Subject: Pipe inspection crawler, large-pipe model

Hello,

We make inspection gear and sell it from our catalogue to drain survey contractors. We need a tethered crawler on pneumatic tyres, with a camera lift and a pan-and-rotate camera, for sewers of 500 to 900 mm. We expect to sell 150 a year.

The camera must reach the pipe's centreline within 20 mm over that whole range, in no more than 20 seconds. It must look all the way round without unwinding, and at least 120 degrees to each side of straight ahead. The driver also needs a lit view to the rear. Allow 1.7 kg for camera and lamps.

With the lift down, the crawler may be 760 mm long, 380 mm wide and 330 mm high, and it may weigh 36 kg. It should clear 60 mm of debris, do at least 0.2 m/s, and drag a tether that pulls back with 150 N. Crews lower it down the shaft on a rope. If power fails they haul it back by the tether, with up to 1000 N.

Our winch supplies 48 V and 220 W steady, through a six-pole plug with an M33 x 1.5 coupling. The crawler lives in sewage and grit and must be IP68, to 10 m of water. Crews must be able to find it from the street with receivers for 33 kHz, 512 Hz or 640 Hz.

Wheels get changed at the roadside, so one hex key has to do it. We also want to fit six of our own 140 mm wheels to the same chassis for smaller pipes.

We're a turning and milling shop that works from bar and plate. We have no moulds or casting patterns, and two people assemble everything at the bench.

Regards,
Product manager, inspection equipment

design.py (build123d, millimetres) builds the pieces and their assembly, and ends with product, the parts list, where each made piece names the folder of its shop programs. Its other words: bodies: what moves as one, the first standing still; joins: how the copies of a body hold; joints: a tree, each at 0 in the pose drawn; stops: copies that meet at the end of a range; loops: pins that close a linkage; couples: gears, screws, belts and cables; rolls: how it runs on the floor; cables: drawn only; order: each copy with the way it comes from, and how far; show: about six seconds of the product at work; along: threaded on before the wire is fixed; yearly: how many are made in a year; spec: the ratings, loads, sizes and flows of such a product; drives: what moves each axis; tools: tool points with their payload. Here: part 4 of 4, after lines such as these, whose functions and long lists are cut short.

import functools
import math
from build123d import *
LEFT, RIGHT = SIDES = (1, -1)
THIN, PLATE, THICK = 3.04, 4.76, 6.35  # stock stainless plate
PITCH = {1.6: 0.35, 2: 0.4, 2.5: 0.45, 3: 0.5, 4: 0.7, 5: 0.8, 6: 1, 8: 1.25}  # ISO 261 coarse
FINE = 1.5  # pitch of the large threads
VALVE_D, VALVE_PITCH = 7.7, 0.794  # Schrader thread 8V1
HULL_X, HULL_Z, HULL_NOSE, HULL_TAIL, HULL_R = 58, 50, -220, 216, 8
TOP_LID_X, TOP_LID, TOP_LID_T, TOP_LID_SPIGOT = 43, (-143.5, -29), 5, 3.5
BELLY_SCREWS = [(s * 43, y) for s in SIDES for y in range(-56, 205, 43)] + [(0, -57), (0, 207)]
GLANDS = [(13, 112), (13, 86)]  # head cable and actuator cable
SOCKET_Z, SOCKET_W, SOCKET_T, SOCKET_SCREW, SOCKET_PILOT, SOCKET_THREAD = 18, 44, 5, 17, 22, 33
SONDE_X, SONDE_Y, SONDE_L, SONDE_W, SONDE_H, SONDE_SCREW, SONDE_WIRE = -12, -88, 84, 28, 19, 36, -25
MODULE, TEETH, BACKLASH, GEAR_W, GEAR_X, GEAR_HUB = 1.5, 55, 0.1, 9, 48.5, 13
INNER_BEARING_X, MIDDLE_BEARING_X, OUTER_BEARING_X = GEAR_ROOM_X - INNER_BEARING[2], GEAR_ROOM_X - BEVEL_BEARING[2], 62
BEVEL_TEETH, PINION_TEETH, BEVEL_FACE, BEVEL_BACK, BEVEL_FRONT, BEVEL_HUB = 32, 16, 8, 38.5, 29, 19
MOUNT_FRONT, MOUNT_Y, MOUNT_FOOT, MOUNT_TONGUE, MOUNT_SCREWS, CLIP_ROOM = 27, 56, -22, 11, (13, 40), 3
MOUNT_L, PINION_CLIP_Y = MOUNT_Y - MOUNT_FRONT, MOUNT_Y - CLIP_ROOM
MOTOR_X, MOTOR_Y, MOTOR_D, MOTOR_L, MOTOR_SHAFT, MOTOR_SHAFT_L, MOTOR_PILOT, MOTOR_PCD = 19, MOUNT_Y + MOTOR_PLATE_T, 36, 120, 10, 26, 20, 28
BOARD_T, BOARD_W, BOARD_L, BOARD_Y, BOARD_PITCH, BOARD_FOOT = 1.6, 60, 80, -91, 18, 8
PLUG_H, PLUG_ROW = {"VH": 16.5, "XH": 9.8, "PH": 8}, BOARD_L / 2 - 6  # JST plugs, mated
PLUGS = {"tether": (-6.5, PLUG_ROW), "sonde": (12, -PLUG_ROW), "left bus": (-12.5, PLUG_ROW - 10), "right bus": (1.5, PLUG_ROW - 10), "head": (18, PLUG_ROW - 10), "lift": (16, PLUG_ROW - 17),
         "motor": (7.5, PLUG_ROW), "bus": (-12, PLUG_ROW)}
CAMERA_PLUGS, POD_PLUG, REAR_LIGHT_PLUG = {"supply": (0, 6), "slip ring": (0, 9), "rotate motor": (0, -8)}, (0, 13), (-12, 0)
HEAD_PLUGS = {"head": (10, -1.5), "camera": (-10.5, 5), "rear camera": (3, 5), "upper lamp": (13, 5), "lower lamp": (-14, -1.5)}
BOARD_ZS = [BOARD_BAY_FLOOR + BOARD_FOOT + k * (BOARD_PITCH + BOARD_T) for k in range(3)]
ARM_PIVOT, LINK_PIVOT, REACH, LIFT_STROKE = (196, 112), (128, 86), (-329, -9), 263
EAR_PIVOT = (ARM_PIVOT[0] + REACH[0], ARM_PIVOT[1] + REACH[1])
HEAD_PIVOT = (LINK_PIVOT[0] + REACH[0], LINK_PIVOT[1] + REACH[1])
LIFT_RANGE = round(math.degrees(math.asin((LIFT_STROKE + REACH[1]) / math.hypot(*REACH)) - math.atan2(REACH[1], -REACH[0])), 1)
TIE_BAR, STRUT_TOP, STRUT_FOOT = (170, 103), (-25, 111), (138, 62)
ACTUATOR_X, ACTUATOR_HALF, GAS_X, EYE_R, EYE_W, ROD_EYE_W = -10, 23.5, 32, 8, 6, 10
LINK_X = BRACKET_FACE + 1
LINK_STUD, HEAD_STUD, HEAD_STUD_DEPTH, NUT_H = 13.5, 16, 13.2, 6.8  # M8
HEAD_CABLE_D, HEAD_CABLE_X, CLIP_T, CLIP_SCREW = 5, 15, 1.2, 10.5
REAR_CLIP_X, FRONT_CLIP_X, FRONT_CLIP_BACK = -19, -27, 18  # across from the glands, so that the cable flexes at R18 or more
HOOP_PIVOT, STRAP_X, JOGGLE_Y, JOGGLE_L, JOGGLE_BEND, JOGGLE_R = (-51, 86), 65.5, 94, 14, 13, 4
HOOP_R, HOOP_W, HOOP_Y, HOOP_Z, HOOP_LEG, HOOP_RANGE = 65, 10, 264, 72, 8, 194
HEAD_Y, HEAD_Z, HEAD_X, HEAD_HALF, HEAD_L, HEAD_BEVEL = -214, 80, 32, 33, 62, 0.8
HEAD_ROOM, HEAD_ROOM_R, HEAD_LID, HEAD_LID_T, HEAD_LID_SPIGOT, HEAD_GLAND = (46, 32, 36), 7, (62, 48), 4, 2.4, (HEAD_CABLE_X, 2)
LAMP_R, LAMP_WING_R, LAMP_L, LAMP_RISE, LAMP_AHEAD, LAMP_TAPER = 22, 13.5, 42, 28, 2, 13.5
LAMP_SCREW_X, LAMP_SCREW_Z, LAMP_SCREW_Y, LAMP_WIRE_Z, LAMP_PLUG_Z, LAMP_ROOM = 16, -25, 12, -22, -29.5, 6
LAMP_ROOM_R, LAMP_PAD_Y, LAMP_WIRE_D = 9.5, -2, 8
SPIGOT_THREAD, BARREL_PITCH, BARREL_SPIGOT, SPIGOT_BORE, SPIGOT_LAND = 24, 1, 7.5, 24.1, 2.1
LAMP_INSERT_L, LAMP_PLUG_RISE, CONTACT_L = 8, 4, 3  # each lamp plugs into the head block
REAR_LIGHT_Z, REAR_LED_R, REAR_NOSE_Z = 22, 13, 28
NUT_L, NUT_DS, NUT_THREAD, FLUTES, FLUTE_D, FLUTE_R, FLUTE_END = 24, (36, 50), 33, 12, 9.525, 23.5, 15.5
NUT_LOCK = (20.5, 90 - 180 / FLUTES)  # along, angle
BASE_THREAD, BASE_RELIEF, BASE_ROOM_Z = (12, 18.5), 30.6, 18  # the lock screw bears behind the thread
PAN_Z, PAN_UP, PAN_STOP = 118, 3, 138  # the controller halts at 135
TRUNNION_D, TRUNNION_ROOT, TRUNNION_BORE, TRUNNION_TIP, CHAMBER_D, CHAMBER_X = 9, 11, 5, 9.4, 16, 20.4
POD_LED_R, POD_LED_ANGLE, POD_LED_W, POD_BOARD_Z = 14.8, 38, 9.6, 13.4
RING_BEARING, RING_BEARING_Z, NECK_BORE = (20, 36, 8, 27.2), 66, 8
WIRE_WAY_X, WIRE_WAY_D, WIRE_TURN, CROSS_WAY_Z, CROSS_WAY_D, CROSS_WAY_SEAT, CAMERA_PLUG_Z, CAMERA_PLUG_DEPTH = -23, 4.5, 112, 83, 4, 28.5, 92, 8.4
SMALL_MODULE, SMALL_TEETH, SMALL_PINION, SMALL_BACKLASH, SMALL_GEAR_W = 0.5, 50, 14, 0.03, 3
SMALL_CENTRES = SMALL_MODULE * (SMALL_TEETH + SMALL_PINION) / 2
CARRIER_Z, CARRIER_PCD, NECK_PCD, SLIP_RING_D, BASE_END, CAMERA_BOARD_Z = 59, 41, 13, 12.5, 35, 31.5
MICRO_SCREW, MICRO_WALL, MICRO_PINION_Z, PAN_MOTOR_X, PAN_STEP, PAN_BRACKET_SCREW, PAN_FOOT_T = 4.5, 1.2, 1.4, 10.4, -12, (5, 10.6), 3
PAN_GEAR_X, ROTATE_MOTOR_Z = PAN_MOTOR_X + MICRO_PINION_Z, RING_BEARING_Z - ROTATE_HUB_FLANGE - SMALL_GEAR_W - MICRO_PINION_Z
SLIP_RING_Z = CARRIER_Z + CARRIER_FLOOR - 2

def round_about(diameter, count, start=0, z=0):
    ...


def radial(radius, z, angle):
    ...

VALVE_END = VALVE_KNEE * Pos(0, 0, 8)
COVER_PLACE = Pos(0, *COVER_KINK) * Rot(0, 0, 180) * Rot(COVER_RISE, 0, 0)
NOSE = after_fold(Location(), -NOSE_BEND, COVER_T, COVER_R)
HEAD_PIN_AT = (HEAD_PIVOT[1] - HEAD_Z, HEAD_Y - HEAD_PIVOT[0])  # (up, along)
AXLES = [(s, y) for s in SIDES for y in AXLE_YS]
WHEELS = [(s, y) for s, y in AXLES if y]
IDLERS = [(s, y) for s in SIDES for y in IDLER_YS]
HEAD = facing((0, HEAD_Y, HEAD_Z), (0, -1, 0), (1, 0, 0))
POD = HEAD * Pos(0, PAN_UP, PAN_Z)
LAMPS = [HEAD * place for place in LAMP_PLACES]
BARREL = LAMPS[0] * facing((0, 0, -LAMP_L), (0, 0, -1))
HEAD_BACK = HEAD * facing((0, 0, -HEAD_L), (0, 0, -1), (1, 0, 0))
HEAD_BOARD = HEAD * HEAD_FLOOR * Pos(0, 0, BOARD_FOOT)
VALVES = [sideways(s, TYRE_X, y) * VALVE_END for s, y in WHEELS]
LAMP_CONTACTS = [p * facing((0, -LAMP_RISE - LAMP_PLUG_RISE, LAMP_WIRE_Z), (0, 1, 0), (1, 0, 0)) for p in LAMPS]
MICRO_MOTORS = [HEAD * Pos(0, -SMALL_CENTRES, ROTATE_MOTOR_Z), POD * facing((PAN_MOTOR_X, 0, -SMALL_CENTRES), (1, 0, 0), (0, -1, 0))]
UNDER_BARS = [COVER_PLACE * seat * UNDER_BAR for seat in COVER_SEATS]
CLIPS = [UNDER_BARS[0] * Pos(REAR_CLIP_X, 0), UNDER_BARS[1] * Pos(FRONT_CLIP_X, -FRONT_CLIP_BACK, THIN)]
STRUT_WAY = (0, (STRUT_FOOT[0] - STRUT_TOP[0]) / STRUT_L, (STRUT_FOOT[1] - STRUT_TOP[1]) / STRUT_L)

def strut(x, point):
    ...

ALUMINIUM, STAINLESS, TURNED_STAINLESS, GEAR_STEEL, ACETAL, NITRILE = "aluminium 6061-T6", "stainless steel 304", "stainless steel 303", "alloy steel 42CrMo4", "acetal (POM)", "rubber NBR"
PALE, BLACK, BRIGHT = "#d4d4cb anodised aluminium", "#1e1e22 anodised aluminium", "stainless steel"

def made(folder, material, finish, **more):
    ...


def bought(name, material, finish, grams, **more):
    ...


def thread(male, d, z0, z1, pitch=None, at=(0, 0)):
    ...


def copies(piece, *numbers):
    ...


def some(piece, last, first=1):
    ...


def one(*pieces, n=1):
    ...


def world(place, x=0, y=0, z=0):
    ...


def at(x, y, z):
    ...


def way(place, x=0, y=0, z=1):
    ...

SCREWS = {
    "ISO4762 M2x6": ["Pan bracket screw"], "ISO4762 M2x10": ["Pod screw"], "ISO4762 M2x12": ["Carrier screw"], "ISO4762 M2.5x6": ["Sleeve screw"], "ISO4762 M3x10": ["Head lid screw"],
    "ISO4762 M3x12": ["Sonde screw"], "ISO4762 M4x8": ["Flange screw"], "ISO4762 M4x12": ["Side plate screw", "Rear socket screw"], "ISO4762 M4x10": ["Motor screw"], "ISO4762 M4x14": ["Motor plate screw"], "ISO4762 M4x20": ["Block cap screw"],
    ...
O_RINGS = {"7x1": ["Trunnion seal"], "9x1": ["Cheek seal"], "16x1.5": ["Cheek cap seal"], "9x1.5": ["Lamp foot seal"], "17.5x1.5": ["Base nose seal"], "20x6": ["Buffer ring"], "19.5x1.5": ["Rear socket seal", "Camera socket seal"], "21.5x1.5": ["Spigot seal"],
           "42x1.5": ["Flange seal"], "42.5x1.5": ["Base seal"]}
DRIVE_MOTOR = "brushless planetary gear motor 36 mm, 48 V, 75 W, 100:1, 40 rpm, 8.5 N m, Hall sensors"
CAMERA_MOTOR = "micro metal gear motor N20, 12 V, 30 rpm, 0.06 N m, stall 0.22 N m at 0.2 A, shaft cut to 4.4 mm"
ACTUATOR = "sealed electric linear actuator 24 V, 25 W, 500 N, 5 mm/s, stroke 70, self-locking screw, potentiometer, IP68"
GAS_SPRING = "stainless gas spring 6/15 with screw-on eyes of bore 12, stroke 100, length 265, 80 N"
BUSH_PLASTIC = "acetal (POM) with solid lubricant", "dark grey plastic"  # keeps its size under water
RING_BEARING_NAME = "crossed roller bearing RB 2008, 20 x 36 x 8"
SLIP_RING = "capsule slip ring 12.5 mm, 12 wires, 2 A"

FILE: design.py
GLAND = bought("brass cable gland M12 x 1.5, cable 3 to 6.5 mm, with O-ring, IP68", "brass", "brass", 15, threads=[thread(True, 12, 0, -6, FINE)])
FOOT = bought("hexagon standoff M3 x 8, stud 6, brass", "brass", "brass", 1.8, threads=[thread(True, 3, 0, -6), thread(False, 3, BOARD_FOOT, BOARD_FOOT - 6)])

PIECES = {
    "Hull": made("hull", ALUMINIUM, PALE), "Side plate": made("side_plate", ALUMINIUM, PALE), "Top lid": made("top_lid", ALUMINIUM, PALE),
    "Belly lid": made("belly_lid", ALUMINIUM, PALE), "Sonde housing": made("sonde_housing", "ABS", "black plastic"),
    "Rear socket": made("rear_socket", TURNED_STAINLESS, BRIGHT, threads=[thread(True, SOCKET_THREAD, 12, 22, FINE)]),
    "Socket cap": made("socket_cap", ACETAL, "black plastic", threads=[thread(False, SOCKET_THREAD, 0, 11, FINE)]),
    "Drive board": made("drive_board", "FR4", "green"), "Control board": made("control_board", "FR4", "green"),
    "Axle": made("axle", TURNED_STAINLESS, BRIGHT), "Middle axle": made("middle_axle", TURNED_STAINLESS, BRIGHT), "Axle gear": made("axle_gear", GEAR_STEEL, "steel"),
    "Idler gear": made("idler_gear", GEAR_STEEL, "steel"), "Idler pin": made("idler_pin", TURNED_STAINLESS, BRIGHT), "Seal flange": made("seal_flange", TURNED_STAINLESS, BRIGHT),
    "Wheel lock": made("wheel_lock", TURNED_STAINLESS, BRIGHT), "Seal sleeve": made("seal_sleeve", "stainless steel 420", "ground steel"),
    "Motor mount": made("motor_mount", ALUMINIUM, "aluminium"), "Motor plate": made("motor_plate", ALUMINIUM, "aluminium"),
    "Inner rim": made("inner_rim", ALUMINIUM, PALE), "Outer rim": made("outer_rim", ALUMINIUM, PALE),
    "Rear block": made("rear_block", ALUMINIUM, PALE), "Block cap": made("block_cap", ALUMINIUM, PALE),
    "Link bracket": made("bracket", STAINLESS, BRIGHT), "Lift arm": made("arm", STAINLESS, BRIGHT), "Lift link": made("link", STAINLESS, BRIGHT),
    "Arm hub": made("arm_hub", TURNED_STAINLESS, BRIGHT), "Pivot cap": made("pivot_cap", TURNED_STAINLESS, BRIGHT), "Ear hub": made("ear_hub", TURNED_STAINLESS, BRIGHT),
    "Tie bar": made("tie_bar", TURNED_STAINLESS, BRIGHT), "Strut pin": made("strut_pin", TURNED_STAINLESS, BRIGHT), "Foot pin": made("foot_pin", TURNED_STAINLESS, BRIGHT),
    "Cover bar": made("cover_bar", ALUMINIUM, PALE), "Clip plate": made("clip_plate", STAINLESS, BRIGHT), "Cover": made("cover", STAINLESS, BRIGHT),
    "Link pin": made("link_pin", TURNED_STAINLESS, BRIGHT, threads=[thread(True, 8, -4.5, -LINK_STUD)]), "Head pin": made("head_pin", TURNED_STAINLESS, BRIGHT, threads=[thread(True, 8, -2, -HEAD_STUD)]),
    "Head sleeve": made("head_sleeve", TURNED_STAINLESS, BRIGHT), "Hoop sleeve": made("hoop_sleeve", TURNED_STAINLESS, BRIGHT),
    "Left rail": made("rail_left", STAINLESS, BRIGHT), "Right rail": made("rail_right", STAINLESS, BRIGHT), "Rail plate": made("rail_plate", STAINLESS, BRIGHT),
    "Left strap": made("strap_left", STAINLESS, BRIGHT), "Right strap": made("strap_right", STAINLESS, BRIGHT), "Hoop ring": made("hoop_ring", STAINLESS, BRIGHT),
    "Head block": made("head_block", ALUMINIUM, PALE, threads=[{"male": False, "d": 8, "pitch": PITCH[8], "from": [s * HEAD_X, *HEAD_PIN_AT], "to": [s * (HEAD_X - HEAD_STUD_DEPTH), *HEAD_PIN_AT]} for s in SIDES]),
    "Head gasket": made("head_gasket", NITRILE, "black rubber"), "Head lid": made("head_lid", ALUMINIUM, PALE), "Head ear": made("head_ear", ALUMINIUM, PALE),
    "Cheek plate": made("cheek_plate", STAINLESS, BRIGHT), "Left guard": made("side_guard_left", ACETAL, "black plastic"), "Right guard": made("side_guard_right", ACETAL, "black plastic"),
    "Upper lamp body": made("camera_lamp_body", ALUMINIUM, PALE, threads=[thread(False, SPIGOT_THREAD, SPIGOT_LAND - LAMP_L, BARREL_SPIGOT + 1.2 - LAMP_L, BARREL_PITCH)]), "Lower lamp body": made("lamp_body", ALUMINIUM, BLACK),
    "Lamp board": made("lamp_board", "FR4", "white"), "Rear light board": made("rear_light_board", "FR4", "white"), "Head board": made("head_board", "FR4", "green"), "Lamp bezel": made("lamp_bezel", ALUMINIUM, BLACK),
    "Rear camera barrel": made("camera_barrel", TURNED_STAINLESS, BRIGHT, threads=[thread(True, SPIGOT_THREAD, -2.15, -BARREL_SPIGOT, BARREL_PITCH)]),
    "Camera socket": made("camera_socket", TURNED_STAINLESS, BRIGHT),
    "Camera nut": made("camera_nut", TURNED_STAINLESS, BRIGHT, threads=[thread(False, NUT_THREAD, NUT_L - 0.2, 12, FINE)]),
    "Camera base": made("camera_base", ALUMINIUM, PALE, threads=[thread(True, NUT_THREAD, *BASE_THREAD, FINE)]), "Camera board": made("camera_board", "FR4", "green"),
    "Camera sleeve": made("camera_sleeve", ALUMINIUM, BLACK), "Motor carrier": made("motor_carrier", ALUMINIUM, "aluminium"), "Rotate gear": made("rotate_gear", "brass C360", "brass"),
    "Rotate hub": made("rotate_hub", TURNED_STAINLESS, BRIGHT), "Pan hub": made("pan_hub", TURNED_STAINLESS, BRIGHT), "Pod bush": made("pod_bush", "phosphor bronze", "bronze"),
    "Camera fork": made("fork", ALUMINIUM, PALE), "Cheek cap": made("cheek_cap", TURNED_STAINLESS, BRIGHT), "Pan gear": made("pan_gear", "brass C360", "brass"), "Bumper": made("bumper", ACETAL, "black plastic"),
    "Pod": made("pod", ALUMINIUM, PALE), "Pan bracket": made("pan_bracket", ALUMINIUM, "aluminium"), "Pod gasket": made("pod_gasket", NITRILE, "black rubber"), "Pod face": made("pod_face", ALUMINIUM, BLACK),
    "Pod board": made("pod_board", "FR4", "white"), "LED window": made("led_window", "acrylic", "clear"), "Lens ring": made("lens_ring", TURNED_STAINLESS, BRIGHT),

    **{piece: {"bought": name, "finish": BRIGHT, "material": "stainless steel A2"} for name, pieces in SCREWS.items() for piece in pieces},
    **{piece: {"bought": f"ORING {size}", "finish": "black rubber", "material": NITRILE} for size, pieces in O_RINGS.items() for piece in pieces},
    **{f"{piece} bearing {ring} ring": {"bought": f"BEARING {size}"} for piece, size in (("Inner", 6803), ("Middle", 6903), ("Pinion", 6903), ("Outer", 6004), ("Idler", 6001)) for ring in ("inner", "outer")},
    "Side seal": bought("O-ring 330 x 2, nitrile", NITRILE, "black rubber", 4), "Lid seal": bought("O-ring 98 x 2, nitrile", NITRILE, "black rubber", 1.2), "Belly seal": bought("O-ring 200 x 2, nitrile", NITRILE, "black rubber", 2.5),
    "Lamp seal": bought("O-ring 52 x 1.2, nitrile", NITRILE, "black rubber", 0.25), "Wire way plug": bought("sealing disc 4.5 x 1, stainless", "stainless steel A2", BRIGHT, 0.1),
    "Shaft seal": bought("rotary shaft seal 25 x 35 x 4, nbr, 2 bar", NITRILE, "black rubber", 4), "Fork seal": bought("spring-energised PTFE rotary lip seal with flanged heel 24 x 28 x 4.5", "PTFE", "black plastic", 1.1),
    "Sonde coil": bought("ferrite rod coil 15 x 54 for 33 kHz, 512 Hz and 640 Hz", "copper", "copper", 50),
    "Sonde feed-through": bought("potted two-wire feed-through M6 with O-ring, IP68", "brass", "brass", 4, threads=[thread(True, 6, 0, -TOP_LID_T - TOP_LID_SPIGOT)]),
    "Cable clip": bought("nylon P-clip 5 mm, 10 wide, M4, black", "pa6", "black plastic", 0.6, flexible=True),
    "Nut lock screw": bought("nylon-tipped socket set screw M3 x 8", "stainless steel A2", BRIGHT, 0.3, threads=[thread(True, 3, 0, -8)]),
    "Tether insert": bought("keyed connector insert 20 mm, 6 poles, 10 A", "PBT", "black plastic", 9),
    "Camera insert": bought("keyed connector insert 14 mm, 10 sockets, 2 A", "PBT", "black plastic", 3), "Camera plug insert": bought("keyed connector insert 14 mm, 10 pins, 2 A", "PBT", "black plastic", 3),
    "Lamp socket insert": bought("keyed connector insert 8 mm, 6 sockets, 2 A", "PBT", "black plastic", 0.8), "Lamp plug insert": bought("keyed connector insert 8 mm, 6 pins, 2 A", "PBT", "black plastic", 0.8),
    "Fill valve": bought("gas fill valve M8 with sealing ring and cap", "brass", "brass", 11, threads=[thread(True, 8, 0, -8)]),
    "Purge plug": bought("slotted sealing screw M5 x 5 with captive O-ring", "stainless steel A2", BRIGHT, 2, threads=[thread(True, 5, 0, -5)]),
    "Hull gland": GLAND, "Head gland": GLAND, "Short standoff": FOOT, "Head standoff": FOOT,
    "Gear key": bought("parallel key DIN6885 A 5 x 5 x 12, steel C45", "steel C45", "bright steel", 2.1), "Bevel key": bought("parallel key DIN6885 A 5 x 5 x 18, steel C45", "steel C45", "bright steel", 3.3),
    "Standoff": bought("hexagon standoff M3 x 18, stud 6, brass", "brass", "brass", 3.9, threads=[thread(True, 3, 0, -6), thread(False, 3, BOARD_PITCH, BOARD_PITCH - 6)]),
    "Idler shim": bought("support washer DIN 988 12 x 16 x 1.5", "steel", "steel", 1),
    "Bevel wheel": bought("hardened steel bevel gear, module 1.5, 32 teeth, bore 15 with keyway", "hardened steel", "blackened steel", 85),
    "Bevel pinion": bought("hardened steel bevel pinion, module 1.5, 16 teeth, ground shank 17 with D bore 10", "hardened steel", "blackened steel", 62),
    "Bevel circlip": bought("shaft circlip DIN 471 15 x 1, groove 14.3 x 1.1", "spring steel", "blackened steel", 0.7, flexible=True),
    "Pinion circlip": bought("shaft circlip DIN 471 17 x 1, groove 16.2 x 1.1", "spring steel", "blackened steel", 0.8, flexible=True),
    "Foot pin circlip": bought("shaft circlip DIN 471 10 x 1, groove 9.6 x 1.1", "stainless spring steel", BRIGHT, 0.4, flexible=True),
    "Drive motor": bought(DRIVE_MOTOR, "steel", "blackened steel", 720, threads=[thread(False, 4, 0, -8, at=tuple(p.position)[:2]) for p in round_about(MOTOR_PCD, 4, 45)]),
    "Drive motor shaft": bought(DRIVE_MOTOR, "steel", "steel", 20),
    "Tyre": bought("knobby pneumatic tyre 3.00-4, tube type, 4 ply", "rubber", "black rubber", 950),
    "Inner tube": bought("inner tube 3.00-4 with bent Schrader valve", "butyl rubber", "black rubber", 190, flexible=True,
                         threads=[{"male": True, "d": VALVE_D, "pitch": VALVE_PITCH, **{end: [round(v, 2) for v in (VALVE_END * Pos(0, 0, z)).position] for end, z in (("from", 0), ("to", 8))}}]),
    "Valve cap": bought("Schrader valve cap", "PP", "#f08a10 plastic", 0.7, threads=[thread(False, VALVE_D, 0, 8, VALVE_PITCH)]),
    "Arm bush": bought("flanged plain bush 10 x 12 x 15, flange 18, plastic", *BUSH_PLASTIC, 1), "Ear bush": bought("flanged plain bush 12 x 14 x 15, flange 20, plastic", *BUSH_PLASTIC, 1.1),
    "Link bush": bought("flanged plain bush 10 x 12 x 5, flange 18, plastic", *BUSH_PLASTIC, 0.45), "Hoop bush": bought("plain bush 10 x 12 x 3, plastic", *BUSH_PLASTIC, 0.15),
    "Actuator bush": bought("plain bush 10 x 12 x 10, plastic", *BUSH_PLASTIC, 0.5), "Gas spring bush": bought("plain bush 10 x 12 x 6, plastic", *BUSH_PLASTIC, 0.3),
    "Strut spacer": bought("spacer sleeve 10.2 x 14 x 5.3, nylon", "PA6", "black plastic", 0.45), "Glare ring": bought("black foam washer 10 x 14 x 1.5", "foam", "black rubber", 0.02),
    "Lift actuator": bought(ACTUATOR, "stainless steel", BRIGHT, 480), "Lift actuator rod": bought(ACTUATOR, "stainless steel", "chrome", 100),
    "Gas spring": bought(GAS_SPRING, "stainless steel", "black paint", 85), "Gas spring rod": bought(GAS_SPRING, "stainless steel", "chrome", 35),
    "Lamp lens": bought("LED collimator lens 21 mm, 30 degrees, frosted", "acrylic", "#e6f0ee plastic", 2.8),
    "Rear camera": bought("miniature colour camera 20 mm, 12 V, 0.6 W, with a lead for a light ring", "aluminium", "black paint", 15), "Rear window": bought("toughened glass window 38 x 3", "glass", "clear", 8.5),
    "Camera module": bought("colour camera module 14 x 14, 470 lines, f/2.5, 75 degrees, 12 V, 0.6 W", "plastic", "black plastic", 6), "Lens window": bought("sapphire window 14 x 1.5", "glass", "clear", 0.9),
    "Rotate bearing inner ring": bought(RING_BEARING_NAME, "bearing steel", "ground steel", 16.4),
    "Rotate bearing outer ring": bought(RING_BEARING_NAME, "bearing steel", "ground steel", 23.6),
    "Camera motor": bought(CAMERA_MOTOR, "steel", "zinc steel", 10, threads=[thread(False, 1.6, 0, -3, at=(s * MICRO_SCREW, 0)) for s in SIDES]), "Camera motor shaft": bought(CAMERA_MOTOR, "steel", "steel", 0.45),
    "Camera pinion": bought("brass pinion, module 0.5, 14 teeth, D bore 3", "brass", "brass", 0.8),
    "Camera motor screw": bought("countersunk screw M1.6 x 2.5", "stainless steel A2", BRIGHT, 0.05, threads=[thread(True, 1.6, -1, -2.5)]),
    "Rotate clutch ring": bought("tolerance ring 19 x 20 x 3, slips at 0.5 N m", "stainless spring steel", BRIGHT, 0.25), "Pan clutch ring": bought("tolerance ring 16 x 17 x 3, slips at 0.5 N m", "stainless spring steel", BRIGHT, 0.2),
    "Pan magnet": bought("ring magnet 16 x 12 x 2, magnetised across", "neodymium", "nickel", 1.3),
    "Slip ring": bought(SLIP_RING, "plastic", "black plastic", 8), "Slip ring rotor": bought(SLIP_RING, "plastic", "black plastic", 2)}

SIDE_NAMES = ("left", "right")
AXLE_NAMES = [f"{side} {place}" for side in SIDE_NAMES for place in ("front wheel", "middle axle", "rear wheel")]
IDLER_NAMES = [f"{side} {place} idler" for side in SIDE_NAMES for place in ("front", "rear")]
AXLE_COPIES = [f"Axle-{WHEELS.index((s, y)) + 1}" if y else f"Middle axle-{SIDES.index(s) + 1}" for s, y in AXLES]


def wheel(n):
    return one("Inner rim", "Outer rim", "Tyre", "Inner tube", "Valve cap", n=n) + some("Rim screw", 3 * n, 3 * n - 2)


def inner_bearing(k):
    """The name and number of the bearing in the hull."""
    side, y = AXLES[k]
    return ("Inner", WHEELS.index((side, y)) + 1) if y else ("Middle", SIDES.index(side) + 1)


def on_axle(k):
    kind, n = inner_bearing(k)
    more = wheel(n) if AXLES[k][1] else one("Bevel wheel", "Bevel key", "Bevel circlip", n=n)
    return [AXLE_COPIES[k], f"{kind} bearing inner ring-{n}", *copies("Gear key", 2 * k + 1, 2 * k + 2),
            *one("Axle gear", "Outer bearing inner ring", "Seal sleeve", "Wheel lock", "Wheel lock pin", "Wheel lock screw", n=k + 1), *more]


def twice(*pieces):
    return one(*pieces) + one(*pieces, n=2)


BODIES = {
    "hull": ["Hull-1"],
    **{name: on_axle(k) for k, name in enumerate(AXLE_NAMES)},
    **{name: one("Idler gear", "Idler bearing outer ring", n=k + 1) for k, name in enumerate(IDLER_NAMES)},
    **{f"{side} motor": one("Drive motor shaft", "Bevel pinion", "Pinion circlip", n=k + 1) + copies("Pinion bearing inner ring", 2 * k + 1, 2 * k + 2) for k, side in enumerate(SIDE_NAMES)},
    "arms": [*twice("Lift arm", "Arm hub", "Pivot cap", "Ear hub", "Cover bar", "Cable clip", "Cable clip screw", "Clip plate screw"), *one("Tie bar", "Strut pin", "Cover", "Clip plate"), *some("Pivot cap screw", 6), *some("Arm screw", 6),
             *some("Cover bar screw", 4), *some("Cover screw", 4), *some("Strut spacer", 4)],
    **{f"{side} link": [f"Lift link-{k + 1}", *some("Link bush", 2 * k + 2, 2 * k + 1)] for k, side in enumerate(SIDE_NAMES)},
    "actuator": one("Lift actuator") + some("Actuator bush", 2), "actuator rod": ["Lift actuator rod-1", "Actuator bush-3"],
    **{f"{side} gas spring{part}": [f"Gas spring{part}-{k + 1}", f"Gas spring bush-{2 * k + n}"] for k, side in enumerate(SIDE_NAMES) for n, part in ((1, ""), (2, " rod"))},
    "hoop": one("Left strap", "Right strap", "Hoop ring") + twice("Hoop bush"),
    "head": [*one("Head block", "Head board", "Head gasket", "Head lid", "Head gland", "Head ear", "Left guard", "Right guard", "Upper lamp body", "Lower lamp body", "Rear camera barrel", "Rear camera", "Rear window",
                  "Rear light board", "Glare ring", "Spigot seal", "Camera socket seal", "Camera insert", "Camera plug insert", "Fork seal",
                  "Camera socket", "Camera nut", "Nut lock screw", "Camera base", "Base nose seal", "Base seal", "Camera board", "Camera sleeve", "Rotate bearing outer ring", "Motor carrier", "Camera motor", "Slip ring"),
             *twice("Ear bush", "Ear screw", "Cheek plate", "Head pin", "Buffer ring", "Head sleeve", "Head sleeve screw", "Lamp board", "Lamp seal", "Lamp bezel", "Bezel screw", "Lamp foot seal", "Purge plug",
                    "Head standoff", "Head board screw", "Ear dowel", "Socket set screw", "Camera key pin", "Lamp socket insert", "Lamp plug insert", "Camera board screw", "Camera motor screw"),
             *some("Head lid screw", 4), *some("Cheek plate screw", 4), *some("Guard screw", 4), *some("Lamp lens", 6), *some("Lamp screw", 4), *some("Sleeve screw", 6), *some("Carrier screw", 3)],
    "fork": [*one("Camera fork", "Rotate bearing inner ring", "Rotate hub", "Rotate clutch ring", "Rotate gear", "Slip ring rotor", "Pan hub", "Pan magnet", "Pan clutch ring", "Pan gear"), "Purge plug-3", *twice("Wire way plug", "Cheek cap", "Cheek cap seal", "Trunnion seal", "Cheek seal", "Bumper"),
             *some("Rotate gear screw", 3), *some("Cheek cap screw", 4), *some("Bumper screw", 4)],
    "pod": [*one("Pod", "Pan bracket", "Pod gasket", "Pod face", "Pod board", "Camera module", "Lens window", "Lens ring"), "Camera motor-2", *copies("Camera motor screw", 3, 4),
            *twice("Pan bracket screw", "LED window", "Pod bush"), *some("Pod screw", 4)],
    "rotate motor": one("Camera motor shaft", "Camera pinion"), "pan motor": one("Camera motor shaft", "Camera pinion", n=2)}

JOINS = [
    *[[f"Outer bearing inner ring-{k + 1}", shaft, "press"] for k, shaft in enumerate(AXLE_COPIES)],
    *[[f"Seal sleeve-{k + 1}", shaft, "glue"] for k, shaft in enumerate(AXLE_COPIES)],  # retaining compound, which seals the seat
    *[[f"Wheel lock pin-{k + 1}", shaft, "press"] for k, shaft in enumerate(AXLE_COPIES)],
    *[[f"{kind} bearing outer ring-{n}", "Hull-1", "press"] for kind, n in map(inner_bearing, range(6))], *[[f"Shaft seal-{n}", f"Seal flange-{(n + 1) // 2}", "press"] for n in range(1, 13)],
    *[[f"Pinion bearing inner ring-{n}", f"Bevel pinion-{(n + 1) // 2}", "press"] for n in range(1, 5)],
    *[[f"{pin}-{n}", f"{piece}-1", "press"] for n in (1, 2) for pin, piece in (("Motor plate dowel", "Motor mount"), ("Ear dowel", "Head block"), ("Camera key pin", "Camera socket"))],
    *[[f"{axis} clutch ring-1", f"{axis} {piece}-1", "press"] for axis in ("Rotate", "Pan") for piece in ("hub", "gear")], ["Fork seal-1", "Camera sleeve-1", "press"],
    ["Pod bush-1", "Pod-1", "glue"], ["Pod bush-2", "Pod-1", "glue"], ["Pan magnet-1", "Pan hub-1", "glue"],  # retaining compound
    *[[f"Idler pin-{n}", "Hull-1", "press"] for n in range(1, 5)], *[[*one("Idler bearing outer ring", "Idler gear", n=n), "press"] for n in range(1, 5)],
    *[[f"Link bush-{n}", f"Lift link-{(n + 1) // 2}", "press"] for n in range(1, 5)],
    *[[*one("Buffer ring", "Head pin", n=n), "press"] for n in (1, 2)],  # they are only stretched on
    *[[*one("Camera pinion", "Camera motor shaft", n=n), "glue"] for n in (1, 2)],  # retaining compound; the flat carries the torque
    *[[f"{a}-{n}", f"{b}-1", how] for n in (1, 2) for a, b, how in (("Ear bush", "Head ear", "press"), ("LED window", "Pod face", "glue"), ("Wire way plug", "Camera fork", "glue"))],
    *[[bush, eye, "press"] for eye, *bushes in (BODIES[name + part] for name in ("actuator", "left gas spring", "right gas spring") for part in ("", " rod")) for bush in bushes],
    *[[f"Foot pin circlip-{n}", "Foot pin-1", "press"] for n in (1, 2)],  # they spring into their grooves
    ["Hoop bush-1", "Left strap-1", "press"], ["Hoop bush-2", "Right strap-1", "press"],
    *[[f"Lamp lens-{n}", f"Lamp bezel-{(n + 2) // 3}", "glue"] for n in range(1, 7)],  # sealed all round
    ["Left strap-1", "Hoop ring-1", "weld"], ["Right strap-1", "Hoop ring-1", "weld"],  # TIG
    ["Sonde coil-1", "Sonde housing-1", "glue"],  # potted
    ["Tether insert-1", "Rear socket-1", "glue"], ["Camera insert-1", "Camera socket-1", "glue"], ["Camera plug insert-1", "Camera base-1", "glue"],  # potted
    *[[f"Lamp socket insert-{n}", "Head block-1", "glue"] for n in (1, 2)], ["Lamp plug insert-1", "Upper lamp body-1", "glue"], ["Lamp plug insert-2", "Lower lamp body-1", "glue"],  # potted
    ["Rear light board-1", "Rear camera barrel-1", "glue"], ["Glare ring-1", "Rear camera-1", "glue"],
    ["Lamp board-1", "Upper lamp body-1", "glue"], ["Lamp board-2", "Lower lamp body-1", "glue"], ["Pod board-1", "Pod face-1", "glue"],  # heat-conducting adhesive
    ["Rear camera-1", "Rear camera barrel-1", "glue"], ["Rear window-1", "Rear camera barrel-1", "glue"], ["Camera module-1", "Pod face-1", "glue"],
    ["Lens ring-1", "Pod face-1", "glue"], ["Lens window-1", "Lens ring-1", "glue"], ["Slip ring-1", "Motor carrier-1", "glue"], ["Slip ring rotor-1", "Rotate hub-1", "glue"]]


def hinge(name, on, moves, point, axis, limits=None, **more):
    return {"name": name, "type": "hinge", "on": on, "moves": moves, "at": point, "axis": axis, **({"range": limits} if limits else {}), **more}


ACROSS, RAISING, AHEAD = [1, 0, 0], [-1, 0, 0], [0, -1, 0]
STRUTS = [("actuator", ACTUATOR_X), ("left gas spring", GAS_X), ("right gas spring", -GAS_X)]
JOINTS = [
    *[hinge(name, "hull", name, at(s * OUTER_BEARING_X, y, 0), ACROSS) for name, (s, y) in zip(AXLE_NAMES, AXLES)],
    *[hinge(name, "hull", name, at(s * (GEAR_X + GEAR_W / 2), y, 0), ACROSS) for name, (s, y) in zip(IDLER_NAMES, IDLERS)],
    *[hinge(f"{side} motor", "hull", f"{side} motor", at(s * MOTOR_X, MOUNT_FRONT + MOUNT_L / 2, 0), [0, 1, 0]) for side, s in zip(SIDE_NAMES, SIDES)],
    hinge("lift", "hull", "arms", at(0, *ARM_PIVOT), RAISING, [0, LIFT_RANGE]),
    hinge("head level", "arms", "head", at(0, *EAR_PIVOT), RAISING),
    *[hinge(f"{side} link", "hull", f"{side} link", at(s * (LINK_X + PLATE / 2), *LINK_PIVOT), RAISING) for side, s in zip(SIDE_NAMES, SIDES)],
    *[hinge(f"{name} swing", "arms", name, at(x, *STRUT_TOP), RAISING) for name, x in STRUTS],
    *[{"name": f"{name} stroke", "type": "slide", "on": name, "moves": f"{name} rod", "at": at(x, *STRUT_FOOT), "axis": list(STRUT_WAY)} for name, x in STRUTS],
    hinge("hoop", "hull", "hoop", at(0, *HOOP_PIVOT), ACROSS, [0, HOOP_RANGE], holds_by="hand"),
    hinge("camera rotate", "head", "fork", world(HEAD, z=RING_BEARING_Z), AHEAD),
    hinge("camera pan", "fork", "pod", world(POD), ACROSS, [-PAN_STOP, PAN_STOP]),
    hinge("rotate motor", "head", "rotate motor", world(MICRO_MOTORS[0]), AHEAD),
    hinge("pan motor", "pod", "pan motor", world(MICRO_MOTORS[1]), ACROSS)]

LOOPS = [*[{"between": [f"{side} link", "head"], "at": at(s * (LINK_X + PLATE / 2), *HEAD_PIVOT), "axis": ACROSS} for side, s in zip(SIDE_NAMES, SIDES)],
         *[{"between": [f"{name} rod", "hull"], "at": at(x, *STRUT_FOOT), "axis": ACROSS} for name, x in STRUTS]]


def gear_train(k):
    """The five bodies of a side and their gears, from the front."""
    axles, idlers = [(AXLE_NAMES[n], f"Axle gear-{n + 1}") for n in range(3 * k, 3 * k + 3)], [(IDLER_NAMES[n], f"Idler gear-{n + 1}") for n in range(2 * k, 2 * k + 2)]
    return [axles[0], idlers[0], axles[1], idlers[1], axles[2]]


COUPLES = [
    *[{"follows": f"{side} motor", "drive": f"{side} middle axle", "ratio": -s * BEVEL_TEETH / PINION_TEETH, "between": one("Bevel pinion", "Bevel wheel", n=k + 1)} for k, (side, s) in enumerate(zip(SIDE_NAMES, SIDES))],
    *[{"follows": body, "drive": ahead, "ratio": -1, "between": [gear, mate]} for train in map(gear_train, (0, 1)) for (ahead, mate), (body, gear) in zip(train, train[1:])],
    {"follows": "rotate motor", "drive": "camera rotate", "ratio": -SMALL_TEETH / SMALL_PINION, "between": ["Camera pinion-1", "Rotate gear-1"]},
    {"follows": "pan motor", "drive": "camera pan", "ratio": SMALL_TEETH / SMALL_PINION, "between": ["Camera pinion-2", "Pan gear-1"]}]

DRIVES = [
    *[{"joint": f"{side} front wheel", "by": one("Drive motor", "Drive motor shaft", n=k + 1), "rated": 16, "peak": 24, "speed": 120} for k, side in enumerate(SIDE_NAMES)],  # 8.5 N m x 2 x 0.95; braked electronically under power, and free to be hauled back without
    {"joint": "lift", "by": one("Lift actuator", "Lift actuator rod"), "rated": 32, "peak": 48, "speed": 3.8, "brake": True},  # 500 N on a lever of 64.6 to 76.5 mm; the brake is the self-locking screw
    {"joint": "camera rotate", "by": one("Camera motor", "Camera motor shaft"), "rated": 0.2, "peak": 0.5, "speed": 50},  # 0.06 N m x 50 / 14 x 0.93; the clutch sets the peak
    {"joint": "camera pan", "by": one("Camera motor", "Camera motor shaft", n=2), "rated": 0.2, "peak": 0.5, "speed": 50}]

ABOVE, BELOW, BEHIND = [0, 0, 1], [0, 0, -1], [0, 1, 0]
OUT = {LEFT: [1, 0, 0], RIGHT: [-1, 0, 0]}


def put(names, direction=None, travel=40):
    names = [name if name[-1].isdigit() or name[0] == "@" else f"{name}-1" for name in ([names] if isinstance(names, str) else names)]
    if direction is None:
        return {"put": names}
    return {"put": names, "path": direction} if isinstance(direction[0], list) else {"put": names, "from": direction, "travel": travel}


def group(name, steps, direction, travel=40):
    return [{"group": name, "steps": steps}, put("@" + name, direction, travel)]


def each_side(piece, count=1, travel=30, first=0):
    """Steps for the left copies from the left, then the right ones from the right."""
    return [put(some(piece, first + (k + 1) * count, first + k * count + 1), OUT[s], travel) for k, s in enumerate(SIDES)]


def bearing(piece, n):
    return one(f"{piece} bearing inner ring", f"{piece} bearing outer ring", n=n)


def axle_steps(n, s):
    """The outer bearing is pressed on at the bench; it passes over the sleeve's seat with play."""
    return [put(AXLE_COPIES[n - 1]), put(bearing("Outer", n), OUT[s], 45), put(f"Seal sleeve-{n}", OUT[s], 35), put(f"Wheel lock pin-{n}", OUT[s], 10),
            put(f"Gear key-{2 * n - 1}", BEHIND, 10), put(f"Gear key-{2 * n}", AHEAD, 10), put(f"Axle gear-{n}", OUT[-s], 50)]

def gear_side(k, s):
    axles, idlers, out = range(3 * k + 1, 3 * k + 4), range(2 * k + 1, 2 * k + 3), OUT[s]
    steps = [put(bearing(*inner_bearing(n - 1)), out, 25) for n in axles] + [put(copies("Idler pin", *idlers), out, 25)]
    for n in axles:
        steps += group(f"axle {n}", axle_steps(n, s), out, 50)
    for n in idlers:
        steps += group(f"idler {n}", [put(f"Idler gear-{n}"), put(bearing("Idler", n), OUT[-s], 15)], out, 70)
    steps += [put(copies("Idler shim", *idlers), out, 15), put(f"Side seal-{k + 1}", out, 60), put(f"Side plate-{k + 1}", out, 55), put(some("Side plate screw", 12 * k + 12, 12 * k + 1), out, 20)]
    for n in axles:
        steps += [put(f"Flange seal-{n}", out, 45), *group(f"flange {n}", [put(f"Seal flange-{n}"), *[put(seal, OUT[-s], 20) for seal in copies("Shaft seal", 2 * n - 1, 2 * n)]], out, 45)]
    inward = [[-23 * s, 0, 0], [0, 0, -90]]
    return steps + [put(some("Flange screw", 12 * k + 12, 12 * k + 1), out, 15), put(f"Bevel key-{k + 1}", [[0, 8, 0], [0, 0, -70]]), put(f"Bevel wheel-{k + 1}", inward), put(f"Bevel circlip-{k + 1}", inward)]


def pinion_steps(n):
    return [*group(f"pinion {n}", [put(f"Bevel pinion-{n}"), put(bearing("Pinion", 2 * n - 1), BEHIND, 35)], AHEAD, 35), put(bearing("Pinion", 2 * n), BEHIND, 15), put(f"Pinion circlip-{n}", BEHIND, 10)]


def motor_steps(n):
    return [put(one("Drive motor", "Drive motor shaft", n=n), BEHIND), put(some("Motor screw", 4 * n, 4 * n - 3), AHEAD, 20)]


def lamp_steps(n, body, up):
    """The rear camera is set upright and glued once its barrel is screwed home."""
    bezel = group(f"bezel {n}", [put(f"Lamp bezel-{n}"), put(some("Lamp lens", 3 * n, 3 * n - 2), AHEAD, 20)], AHEAD, 20)
    barrel = [*group("barrel", [put("Rear camera barrel"), put("Spigot seal", AHEAD, 10)], BEHIND, 15), put("Rear camera", BEHIND), put("Rear light board", BEHIND, 15), put("Glare ring", BEHIND, 10), put("Rear window", BEHIND, 10)]
    lamp = [put(body), put(f"Lamp plug insert-{n}", [-v for v in up], 10), put(f"Lamp board-{n}", AHEAD, 15), put(f"Lamp seal-{n}", AHEAD, 10), *barrel * (n == 1), *bezel, put(f"Bezel screw-{n}", AHEAD, 20), put(f"Purge plug-{n}", up, 15)]
    return [put(f"Lamp foot seal-{n}", up, 10), *group(f"lamp {n}", lamp, up, 20), put(copies("Lamp screw", 2 * n - 1, 2 * n), up, 60)]


def wheel_steps(n, s):
    tube = {"put": one("Inner tube", n=n), "in_place": "threaded"}  # tucked in flat, with its valve through the rim
    return [put(f"Outer rim-{n}"), put(f"Tyre-{n}", OUT[-s], 90), tube, put(f"Valve cap-{n}", [way(VALVES[n - 1], z=10), [50 * s, 0, 0]]),
            put(f"Inner rim-{n}", OUT[-s]), put(some("Rim screw", 3 * n, 3 * n - 2), OUT[s], 80)]


MOUNT_STEPS = [
    put("Motor mount"), *pinion_steps(1), *pinion_steps(2), put(some("Motor plate dowel", 2), BEHIND, 10),
    *group("motor plate", [put("Motor plate"), *motor_steps(1), *motor_steps(2)], BEHIND, 25), put(some("Motor plate screw", 2), BEHIND, 140)]
POD_STEPS = [
    put("Pod"),
    *group("pan drive", [put("Pan bracket"), put(one("Camera motor", "Camera motor shaft", n=2), OUT[RIGHT], 20), put(copies("Camera motor screw", 3, 4), OUT[LEFT], 10), put("Camera pinion-2", OUT[LEFT], 10)], AHEAD),
    put(some("Pan bracket screw", 2), AHEAD, 30),
    *group("pan gear", [put("Pan hub"), put("Pan magnet", OUT[RIGHT], 10), put("Pan clutch ring", OUT[LEFT], 10), put("Pan gear", OUT[LEFT], 10)], AHEAD, 25), *each_side("Pod bush", travel=10), put("Pod gasket", AHEAD, 20),
    *group("pod face", [put("Pod face"), put(some("LED window", 2), AHEAD, 10), put("Lens window", AHEAD, 10), put("Lens ring", AHEAD, 10), put("Pod board", BEHIND, 20), put("Camera module", BEHIND, 25)], AHEAD, 25),
    put(some("Pod screw", 4), BEHIND, 40)]
# The pod's nine leads lie coiled behind its right bush while it slides in. They are hooked out, fed through trunnion and wire ways with a draw cord
#   before the two plugs are glued in, and spliced to the slip ring's rotor in the fork's neck.
FORK_STEPS = [
    put("Camera fork"), *group("pod", POD_STEPS, AHEAD, 60), *each_side("Cheek cap seal", travel=10),
    *[step for k, s in enumerate(SIDES) for step in group(f"cheek cap {k + 1}", [put(f"Cheek cap-{k + 1}"), *[put(seal, OUT[-s], 14) for seal in one("Cheek seal", "Trunnion seal", n=k + 1)]], OUT[s], 30)], *each_side("Cheek cap screw", 2, 10),
    put("Purge plug-3", OUT[RIGHT], 15), put("Wire way plug", BEHIND, 20), put("Wire way plug-2", OUT[RIGHT], 15), put(some("Bumper", 2), AHEAD, 15), put(some("Bumper screw", 4), AHEAD, 15)]
CAMERA_STEPS = [
    put("Camera sleeve"), put("Fork seal", BEHIND, 60), put(bearing("Rotate", 1), BEHIND, 60), *group("fork", FORK_STEPS, AHEAD, 25),
    *group("rotate gear", [put("Rotate hub"), put("Rotate clutch ring", BEHIND, 10), put("Rotate gear", BEHIND, 10)], BEHIND, 55), put(some("Rotate gear screw", 3), BEHIND, 55),
    *group("rotate drive", [put("Motor carrier"), put(one("Camera motor", "Camera motor shaft"), BEHIND, 20), put(some("Camera motor screw", 2), AHEAD, 15), put("Camera pinion", AHEAD, 15), put(one("Slip ring", "Slip ring rotor"), BEHIND, 20)], BEHIND, 55),
    put(some("Carrier screw", 3), BEHIND, 55),
    *group("camera base", [put("Camera base"), put("Camera plug insert", BEHIND, 15), put("Base nose seal", BEHIND, 10), put("Base seal", AHEAD, 10), put("Camera board", AHEAD, 15), put(some("Camera board screw", 2), AHEAD, 15)], BEHIND, 20),
    *[put(f"Sleeve screw-{k + 1}", way(HEAD * radial(0, 0, 60 * k)), 20) for k in range(6)]]
HEAD_STEPS = [
    put("Head block"), *group("camera socket", [put("Camera socket"), put("Camera insert", AHEAD, 25), put(some("Camera key pin", 2), AHEAD, 10), put("Camera nut", BEHIND, 45), put("Camera socket seal", BEHIND, 15)], AHEAD, 20),
    *[put(f"{piece}-{n}", up, 25) for n, up in ((1, ABOVE), (2, BELOW)) for piece in ("Socket set screw", "Lamp socket insert")],
    *each_side("Cheek plate"), *each_side("Cheek plate screw", 2), *each_side("Head pin"), *each_side("Buffer ring"), put("Left guard", OUT[LEFT]), put("Right guard", OUT[RIGHT]), *each_side("Guard screw", 2),
    *lamp_steps(2, "Lower lamp body", BELOW), put(some("Head standoff", 2), BEHIND, 50), put("Head board", BEHIND), put(some("Head board screw", 2), BEHIND),
    put("Head gasket", BEHIND), put("Head lid", BEHIND), put(some("Head lid screw", 4), BEHIND), put("Head gland", BEHIND)]
ARM_STEPS = [
    put("Strut pin"), *group("actuator", [put(one("Lift actuator", "Lift actuator rod")), *each_side("Actuator bush"), put("Actuator bush-3", OUT[RIGHT])], OUT[LEFT], 75), *each_side("Strut spacer"),
    *[step for k, s in enumerate(SIDES) for step in group(f"gas spring {k + 1}", [put(one("Gas spring", "Gas spring rod", n=k + 1)), put(some("Gas spring bush", 2 * k + 2, 2 * k + 1), OUT[s])], OUT[s], 25)],
    *each_side("Strut spacer", first=2),
    *group("right arm", [put("Lift arm-2"), put(one("Tie bar") + some("Cover bar", 2), OUT[LEFT], 15),
                         put("Clip plate", way(UNDER_BARS[1]), 15), put(some("Clip plate screw", 2), way(UNDER_BARS[1]), 15),
                         *[put(f"{piece}-{k + 1}", way(clip), 15) for k, clip in enumerate(CLIPS) for piece in ("Cable clip", "Cable clip screw")],
                         *group("ear", [put("Head ear"), *each_side("Ear bush"), *each_side("Ear hub")], OUT[LEFT], 15), put(copies("Arm screw", 4, 6), OUT[RIGHT]), put(copies("Cover bar screw", 3, 4), OUT[RIGHT])], OUT[RIGHT], 130),
    put("Arm screw-5", OUT[RIGHT]), put("Lift arm", OUT[LEFT], 15), put(some("Arm screw", 3), OUT[LEFT]), put(some("Cover bar screw", 2), OUT[LEFT]),
    *[put(f"Arm hub-{k + 1}", [[-6 * s, 0, 0], [0, 50, 0]]) for k, s in enumerate(SIDES)], *each_side("Pivot cap"), *each_side("Pivot cap screw", 3),
    *[put(f"Arm bush-{k + 1}", [[-16 * s, 0, 0], [0, 50, 0]]) for k, s in enumerate(SIDES)]]

ORDER = [
    put("Hull"), *[step for k, s in enumerate(SIDES) for step in gear_side(k, s)],
    *group("motors", MOUNT_STEPS, [[0, 14, 0], [0, 0, -90]]), put(some("Mount screw", 2), BELOW, 90),
    *group("rear socket", [put("Rear socket"), put("Tether insert", BEHIND, 25), put("Rear socket seal", AHEAD, 10)], BEHIND, 20), put(some("Rear socket screw", 4), BEHIND), put("Socket cap", BEHIND),
    put("Fill valve", BEHIND), put(some("Hull gland", 2), ABOVE),
    put(some("Short standoff", 4), ABOVE, 90), put("Drive board", ABOVE, 90), put(some("Standoff", 4), ABOVE, 90), put("Drive board-2", ABOVE, 70), put(some("Standoff", 8, 5), ABOVE, 70), put("Control board", ABOVE), put(some("Board screw", 4), ABOVE),
    *group("top lid", [put("Top lid"), put("Lid seal", BELOW, 10), put("Sonde feed-through", BELOW, 15), *group("sonde", [put("Sonde housing"), put("Sonde coil", BELOW, 25)], ABOVE, 10), put(some("Sonde screw", 2), ABOVE)], ABOVE, 20), put(some("Top lid screw", 8), ABOVE),
    put("Rear block", ABOVE), put(some("Rear block screw", 4), ABOVE, 90), put(one("Left rail", "Right rail"), ABOVE), put(some("Rail screw", 4) + some("Rail nose screw", 2), ABOVE, 70), *each_side("Rail plate"), *each_side("Rail plate screw", 4),
    *group("arms", ARM_STEPS, ABOVE, 100), put("Block cap", ABOVE), put(some("Block cap screw", 4), ABOVE), put("Foot pin", OUT[RIGHT], 110), *each_side("Foot pin circlip"),
    *each_side("Link bracket"), *each_side("Bracket screw", 3), *group("head", HEAD_STEPS, AHEAD, 110), put(some("Ear dowel", 2), ABOVE), put(some("Ear screw", 2), ABOVE),
    *[step for k, s in enumerate(SIDES) for step in group(f"link {k + 1}", [put(f"Lift link-{k + 1}"), put(copies("Link bush", 2 * k + 1, 2 * k + 2), OUT[-s], 15)], ABOVE, 90)],
    *each_side("Link pin"), *[put(f"Link pin nut-{k + 1}", [[-9 * s, 0, 0], [0, -12, 8], [0, 0, 70]]) for k, s in enumerate(SIDES)],
    *each_side("Head sleeve"), *each_side("Head sleeve screw"), *lamp_steps(1, "Upper lamp body", ABOVE),
    *group("camera", CAMERA_STEPS, AHEAD), put("Nut lock screw", way(HEAD * radial(0, *NUT_LOCK)), 20), put("Cover", ABOVE), put(some("Cover screw", 2), way(COVER_PLACE)), put(some("Cover screw", 4, 3), way(COVER_PLACE * NOSE)),
    *group("hoop", [put("Hoop ring"), put("Left strap", OUT[LEFT], 20), put("Right strap", OUT[RIGHT], 20), *each_side("Hoop bush")], ABOVE, 110), *each_side("Hoop sleeve"), *each_side("Hoop sleeve screw"),
    *group("belly lid", [put("Belly lid"), put("Belly seal", ABOVE, 10)], BELOW, 25), put(some("Belly screw", len(BELLY_SCREWS)), BELOW),  # once the leads of head and lift are plugged in
    *[step for k, (s, _) in enumerate(WHEELS) for step in group(f"wheel {k + 1}", wheel_steps(k + 1, s), OUT[s], 60)], *each_side("Wheel lock", 3, 80), *each_side("Wheel lock screw", 3, 80)]


def cable(d, *runs, finish="black rubber"):
    """Each run is a body, the place that its points refer to, and the points."""
    return {"d": d, "finish": finish, "through": [[body, world(place, *point)] for body, place, *points in runs for point in points]}


def coil(centre, d, pitch, turns):
    """Points of a coiled lead whose axis runs along -y, from its lowest point."""
    x, y, z = centre
    return [(x + d / 2 * math.sin(k * math.pi / 3), y - pitch * k / 6, z - d / 2 * math.cos(k * math.pi / 3)) for k in range(6 * turns + 1)]


def plug(board, name):
    """The top of a plug on one of the three boards in the hull."""
    x, y = PLUGS[name]
    return x, BOARD_Y + y, BOARD_ZS[board] + BOARD_T + PLUG_H["VH" if name == "tether" else "XH" if name.endswith(("bus", "motor")) else "PH"]


def head_plug(name):
    return *HEAD_PLUGS[name], BOARD_T + PLUG_H["PH"]


def through_clip(clip):
    return "arms", clip, *[(0, y, HEAD_CABLE_D / 2 + CLIP_T) for y in (-6, 6)]


def over(point, y, z, x=0):
    return point[0] + x, point[1] + y, point[2] + z


def from_control(name, lane):
    """From a plug on the control board along the roof of the motor bay, through the motor mount's notch."""
    start = plug(2, name)
    return [start, over(start, 5, 3), (start[0], -46, 27), (start[0], -34, 24), (lane, 10, 24), (lane, MOTOR_Y + 2, 24)]


def tether_lead(k):
    """Plus, minus and the signal pairs turn down one by one under the top lid."""
    start, lane = over(plug(2, "tether"), 0, 0, 4 * k - 9), 2.2 * k - 15
    return [start, over(start, 1.8, 4.2), over(start, 6, 6), over(start, 10.2, 4.2), over(start, 12, -1), over(start, 12.5, -8), (start[0], -39, 25), (lane, 10, 24), (lane, MOTOR_Y + 2, 24),
            (2.2 * k - 6, 95, 21), *[(2.2 * (k - 1), y, SOCKET_Z) for y in (130, HULL_TAIL - 20, HULL_TAIL + 8)]]


def pod_lead(k):
    """One of three twisted bundles of three 0.8 mm leads, side by side from the slip ring through fork and trunnion."""
    middle = [Vector(*p) for p in ((0, 0, SLIP_RING_Z + 8), (0, 0, CROSS_WAY_Z - 5.5), (-1.8, 0, CROSS_WAY_Z - 1.6), *[(x, 0, CROSS_WAY_Z) for x in (-6, -12, WIRE_WAY_X + 5)], (WIRE_WAY_X + 0.8, 0, CROSS_WAY_Z + 0.9),
                                   *[(WIRE_WAY_X, 0, z) for z in (CROSS_WAY_Z + 5, CAMERA_PLUG_Z + 8, PAN_Z - 9)], (WIRE_WAY_X - 0.4, PAN_UP / 2, PAN_Z - 4.5), (WIRE_WAY_X + 0.8, PAN_UP - 0.3, PAN_Z - 0.9),
                                   *[(x, PAN_UP, PAN_Z) for x in (WIRE_WAY_X + 5, -14, -TRUNNION_TIP - 1)])]
    up, aside = math.cos(2 * math.pi * k / 3), math.sin(2 * math.pi * k / 3)
    runs = [(b - a).normalized() for a, b in zip(middle[:1] + middle, middle[1:] + middle[-1:])]
    return [tuple(p + Vector(run.Z * aside, up, -run.X * aside)) for p, run in zip(middle, runs)]


# Rails: 48 V, 4.6 A rated and 6 A at peak from the tether, through a 6.3 A fuse and past a suppressor on the control board to both drive boards. The stop button at the surface cuts it,
#   and the drives halt when the CAN link falls silent. The control board steps it down to 24 V, 1.5 A (lift), to 12 V, 2 A (sonde, and the head behind a 2 A fuse) and, apart from both, to 3.3 V.
# CAN, 125 kbit/s: every node has a quartz clock, and 120 ohms end the tether on the control board. The surface unit isolates CAN and video from the drop on the tether's return.
# Wheel motors, 2.3 A at peak, and their Hall sensors: a three-phase bridge of 80 V transistors with gate drivers on each drive board, which also brakes them; one cable each.
#   Hauled back faster than 0.3 m/s, the motors feed the rail; the drive boards wake on it, and short the windings in pulses to keep it under 53 V.
# Lift actuator, 1.5 A at peak, and its potentiometer: an H-bridge and an analogue input on the control board; the coiled lead, 300 long for a span of 140.
# Sonde coil: a second H-bridge on the control board. Pressure, temperature and tilt sensors: on the control board.
# Head cable, eight cores: 12 V, CAN, video and two control lines. It and the lift's lead each part at a keyed plug ahead of the bevel wheels, reached from below.
#   On the head board a transistor dims both lamps, and an analogue switch gives the video pair to the front or the rear camera, which feeds its own light ring.
# Rotate and pan motors, 0.2 A at stall: two H-bridges on the camera board. The pan motor, pod board and camera module hang on the slip ring; board and module share its 12 V, behind a 0.75 A fuse.
# Camera angles: on the pod board a Hall sensor reads the pan magnet and an accelerometer reads which way is up; both are absolute, and report over I2C through the slip ring.
# The plugs at the leads' ends are left out
ORIGIN = Location()
IN_POD = [[(-8.6, 3, 0.5), (-9, 8, 3), (-9.5, 12, 7), (-7, POD_PLUG[1], POD_BOARD_Z - 2), (POD_PLUG[0] - 3, POD_PLUG[1], POD_BOARD_Z - 1.5)],  # to the pod board, the camera module and the pan motor
          [(-7.5, -0.5, -0.6), (-4, 0, -3), (-1, 0, -2), (0, 0, 0.9)], [(-7.8, -1, -3), (-8.5, -1, -7), (-12, 0, -9), (-14, 0, 5 - SMALL_CENTRES)]]
CABLES = [
    *[cable(2, ("hull", ORIGIN, *tether_lead(k)), finish=colour) for k, colour in enumerate(("red plastic", "black plastic", "grey plastic"))],
    *[cable(4, ("hull", ORIGIN, (s * MOTOR_X, MOTOR_Y + MOTOR_L, 0), (s * (MOTOR_X + 1), MOTOR_Y + MOTOR_L + 10, 3.5), (s * 23, MOTOR_Y + MOTOR_L + 14, 13), (s * 26, MOTOR_Y + MOTOR_L + 9, 22), (s * 27, MOTOR_Y + MOTOR_L - 4, 25),
                (s * 27, MOTOR_Y + 2, 25), (s * 27, MOUNT_FRONT, 25), (s * 23, 10, 21), (s * 18, -24, 12), over(plug(k, "motor"), 16, 3), over(plug(k, "motor"), 6, 2), plug(k, "motor"))) for k, s in enumerate(SIDES)],
    *[cable(2.5, ("hull", ORIGIN, plug(2, name), over(plug(2, name), 1, 3, 6 * s), (16 * s - 6.5, -59, 32), (16 * s - 6.5, -48, 27), over(plug(k, "bus"), 13, 10), over(plug(k, "bus"), 7, 2), plug(k, "bus")), finish="red plastic")
      for k, (s, name) in enumerate(((-1, "left bus"), (1, "right bus")))],
    *[cable(1, ("hull", ORIGIN, over(plug(2, "sonde"), 0, 0, s), over(plug(2, "sonde"), 2, 4, s - 4), (SONDE_X + 5 + 0.6 * s, SONDE_Y + SONDE_WIRE - 2, HULL_Z - 14),
                *[(SONDE_X + 0.6 * s, SONDE_Y + SONDE_WIRE, HULL_Z + z) for z in (-9, -6, -1, TOP_LID_T + 3.5)]), finish=colour) for s, colour in zip(SIDES, ("red plastic", "black plastic"))],
    cable(3, ("hull", ORIGIN, *from_control("lift", 19), (17, GLANDS[1][1] - 10, 25), (*GLANDS[1], 34), (*GLANDS[1], HULL_Z + 19)), ("hull", ORIGIN, *coil((GLANDS[1][0] - 0.5, GLANDS[1][1] - 2, 92), 20, 4, 5)[1:-2]),
          ("actuator", strut(GLANDS[1][0], STRUT_TOP), (0, 0, 87), (0, 0, 82))),
    cable(HEAD_CABLE_D, ("hull", ORIGIN, *from_control("head", 13), (GLANDS[0][0], GLANDS[0][1] - 16, 22), (*GLANDS[0], 36), (*GLANDS[0], HULL_Z + 19), (15, 116, 83), (19, 126, 94)),  # 112 free from the gland to the rear clip, behind the struts
          ("arms", ORIGIN, (20, 139, 102), (16, 153, 106), (4, 161, 109), (-10, 160, 110)), through_clip(CLIPS[0]),
          ("arms", ORIGIN, (REAR_CLIP_X, 116, 112), (-20, 90, 117), (-24, 40, 123), (FRONT_CLIP_X, -8, 124), (FRONT_CLIP_X, -27, 122), (FRONT_CLIP_X, -40, 115)), through_clip(CLIPS[1]),
          ("arms", ORIGIN, (-23, -77, 100), (-14, -87, 93)), ("head", ORIGIN, (-2, -96, 86), (9, -107, 83)),  # 88 free from the front clip to the gland
          ("head", HEAD_BACK, *[(*HEAD_GLAND, z) for z in (27, 22, -3)]), ("head", HEAD_BOARD, head_plug("head"))),
    cable(3, ("head", HEAD_BOARD, head_plug("camera"), (-9.5, 7, 15), (-3, 10.5, 19), (4, 12.5, 14), (6, 12.5, 4), (5, 10.5, -3), (2.5, 5.5, -10)), ("head", HEAD, (0, 0, -16), (0, 0, -6))),
    *[cable(1.5, ("head", HEAD_BOARD, head_plug(name), *points), ("head", contact, (0, 0, -14), (0, 0, -LAMP_INSERT_L)), finish="red plastic")
      for name, contact, points in (("upper lamp", LAMP_CONTACTS[0], [(13, 7, 14), (13, 12, 13), (13, 13, 6), (12, 11, -2), (8, 3, -6), (4, -5, -11)]),
                                    ("lower lamp", LAMP_CONTACTS[1], [(-14, 2, 15), (-15, 9, 15), (-14, 13, 7), (-12, 11, -2), (-7, 5, -6), (-3, 7, -12)]))],
    *[cable(1.5, ("head", contact, (0, 0, LAMP_INSERT_L)), ("head", lamp, (0, -8, LAMP_WIRE_Z), (0, LAMP_PAD_Y, LAMP_WIRE_Z + 6), (0, LAMP_PAD_Y, -LAMP_ROOM)), finish="red plastic") for lamp, contact in zip(LAMPS, LAMP_CONTACTS)],
    cable(1.5, ("head", HEAD_BOARD, head_plug("rear camera"), (1, 7, 13), (-3, 10.5, 11), (-5, 12, 4), (-4, 10, -3), (-3, 1, -7)), ("head", LAMP_CONTACTS[0], (0, 1.6, -16), (0, 1.6, -LAMP_INSERT_L))),
    cable(1.5, ("head", LAMP_CONTACTS[0], (0, 1.6, LAMP_INSERT_L)), ("head", LAMPS[0], (0, -8, LAMP_WIRE_Z - 1.6), (0, 0, LAMP_WIRE_Z - 7), (0, 0, 4 - LAMP_L))),
    cable(1, ("head", BARREL, (-10, 0, 12), (-12.5, 0, 14), (-13, -3, 18), (*REAR_LIGHT_PLUG, REAR_LIGHT_Z)), finish="red plastic"),
    cable(3, ("head", HEAD, (0, 0, 12), (0, 2, 20), (*CAMERA_PLUGS["supply"], CAMERA_BOARD_Z - 3), (*CAMERA_PLUGS["supply"], CAMERA_BOARD_Z))),
    cable(1, ("head", HEAD, (*CAMERA_PLUGS["rotate motor"], CAMERA_BOARD_Z + BOARD_T), (2, -9, CAMERA_BOARD_Z + 5), (4, 3 - SMALL_CENTRES, ROTATE_MOTOR_Z - 24.5)), finish="red plastic"),
    cable(3, ("head", HEAD, (*CAMERA_PLUGS["slip ring"], CAMERA_BOARD_Z + BOARD_T), (0, 7, CAMERA_BOARD_Z + 6), (0, 2, SLIP_RING_Z - 18))),
    *[cable(1.7, ("fork", HEAD, *pod_lead(k)), ("pod", POD, *points)) for k, points in enumerate(IN_POD)]]

product = {
    "name": "Sewer inspection crawler with pneumatic tyres and camera lift",
    "yearly": 150,
    "pieces": PIECES, "bodies": BODIES, "joins": JOINS, "joints": JOINTS, "loops": LOOPS, "couples": COUPLES, "drives": DRIVES,
    "stops": [{"joint": "hoop", "at": 0, "between": ["Left strap-1", "Side plate-1"]}, {"joint": "hoop", "at": HOOP_RANGE, "between": ["Left strap-1", "Rail plate screw-4"]},
              {"joint": "lift", "at": 0, "between": ["Buffer ring-1", "Left rail-1"]}, *[{"joint": "camera pan", "at": s * PAN_STOP, "between": ["Pan hub-1", "Pan bracket-1"]} for s in SIDES]],
    "rolls": {"along": AHEAD, "wheels": [[name, f"Tyre-{k + 1}"] for k, name in enumerate(n for n in AXLE_NAMES if "wheel" in n)]},
    "tools": [{"on": "Head block-1", "at": world(HEAD, z=NUT_L), "payload_kg": 1.7}],
    "cables": CABLES,
    "order": ORDER,
    "show": [{"light": True, "seconds": 0.3}, {"move": {"roll": 345}, "seconds": 1.5}, {"move": {"lift": LIFT_RANGE}, "seconds": 1.5},
             {"move": {"camera pan": 90}, "seconds": 0.8}, {"move": {"camera rotate": 360}, "seconds": 1.5, "steady": True}, {"move": {"camera pan": 0, "lift": 0}, "seconds": 1.2}],
    "spec": {"grams": 32000, "volts": 48, "watts": 220, "ip": 68,
             "loads": [{"on": "Hoop ring-1", "newtons": 320, "way": BEHIND}, {"on": "Rear socket-1", "newtons": 1000, "way": BEHIND}]}}  # hanging on its rope; hauled back by the tether
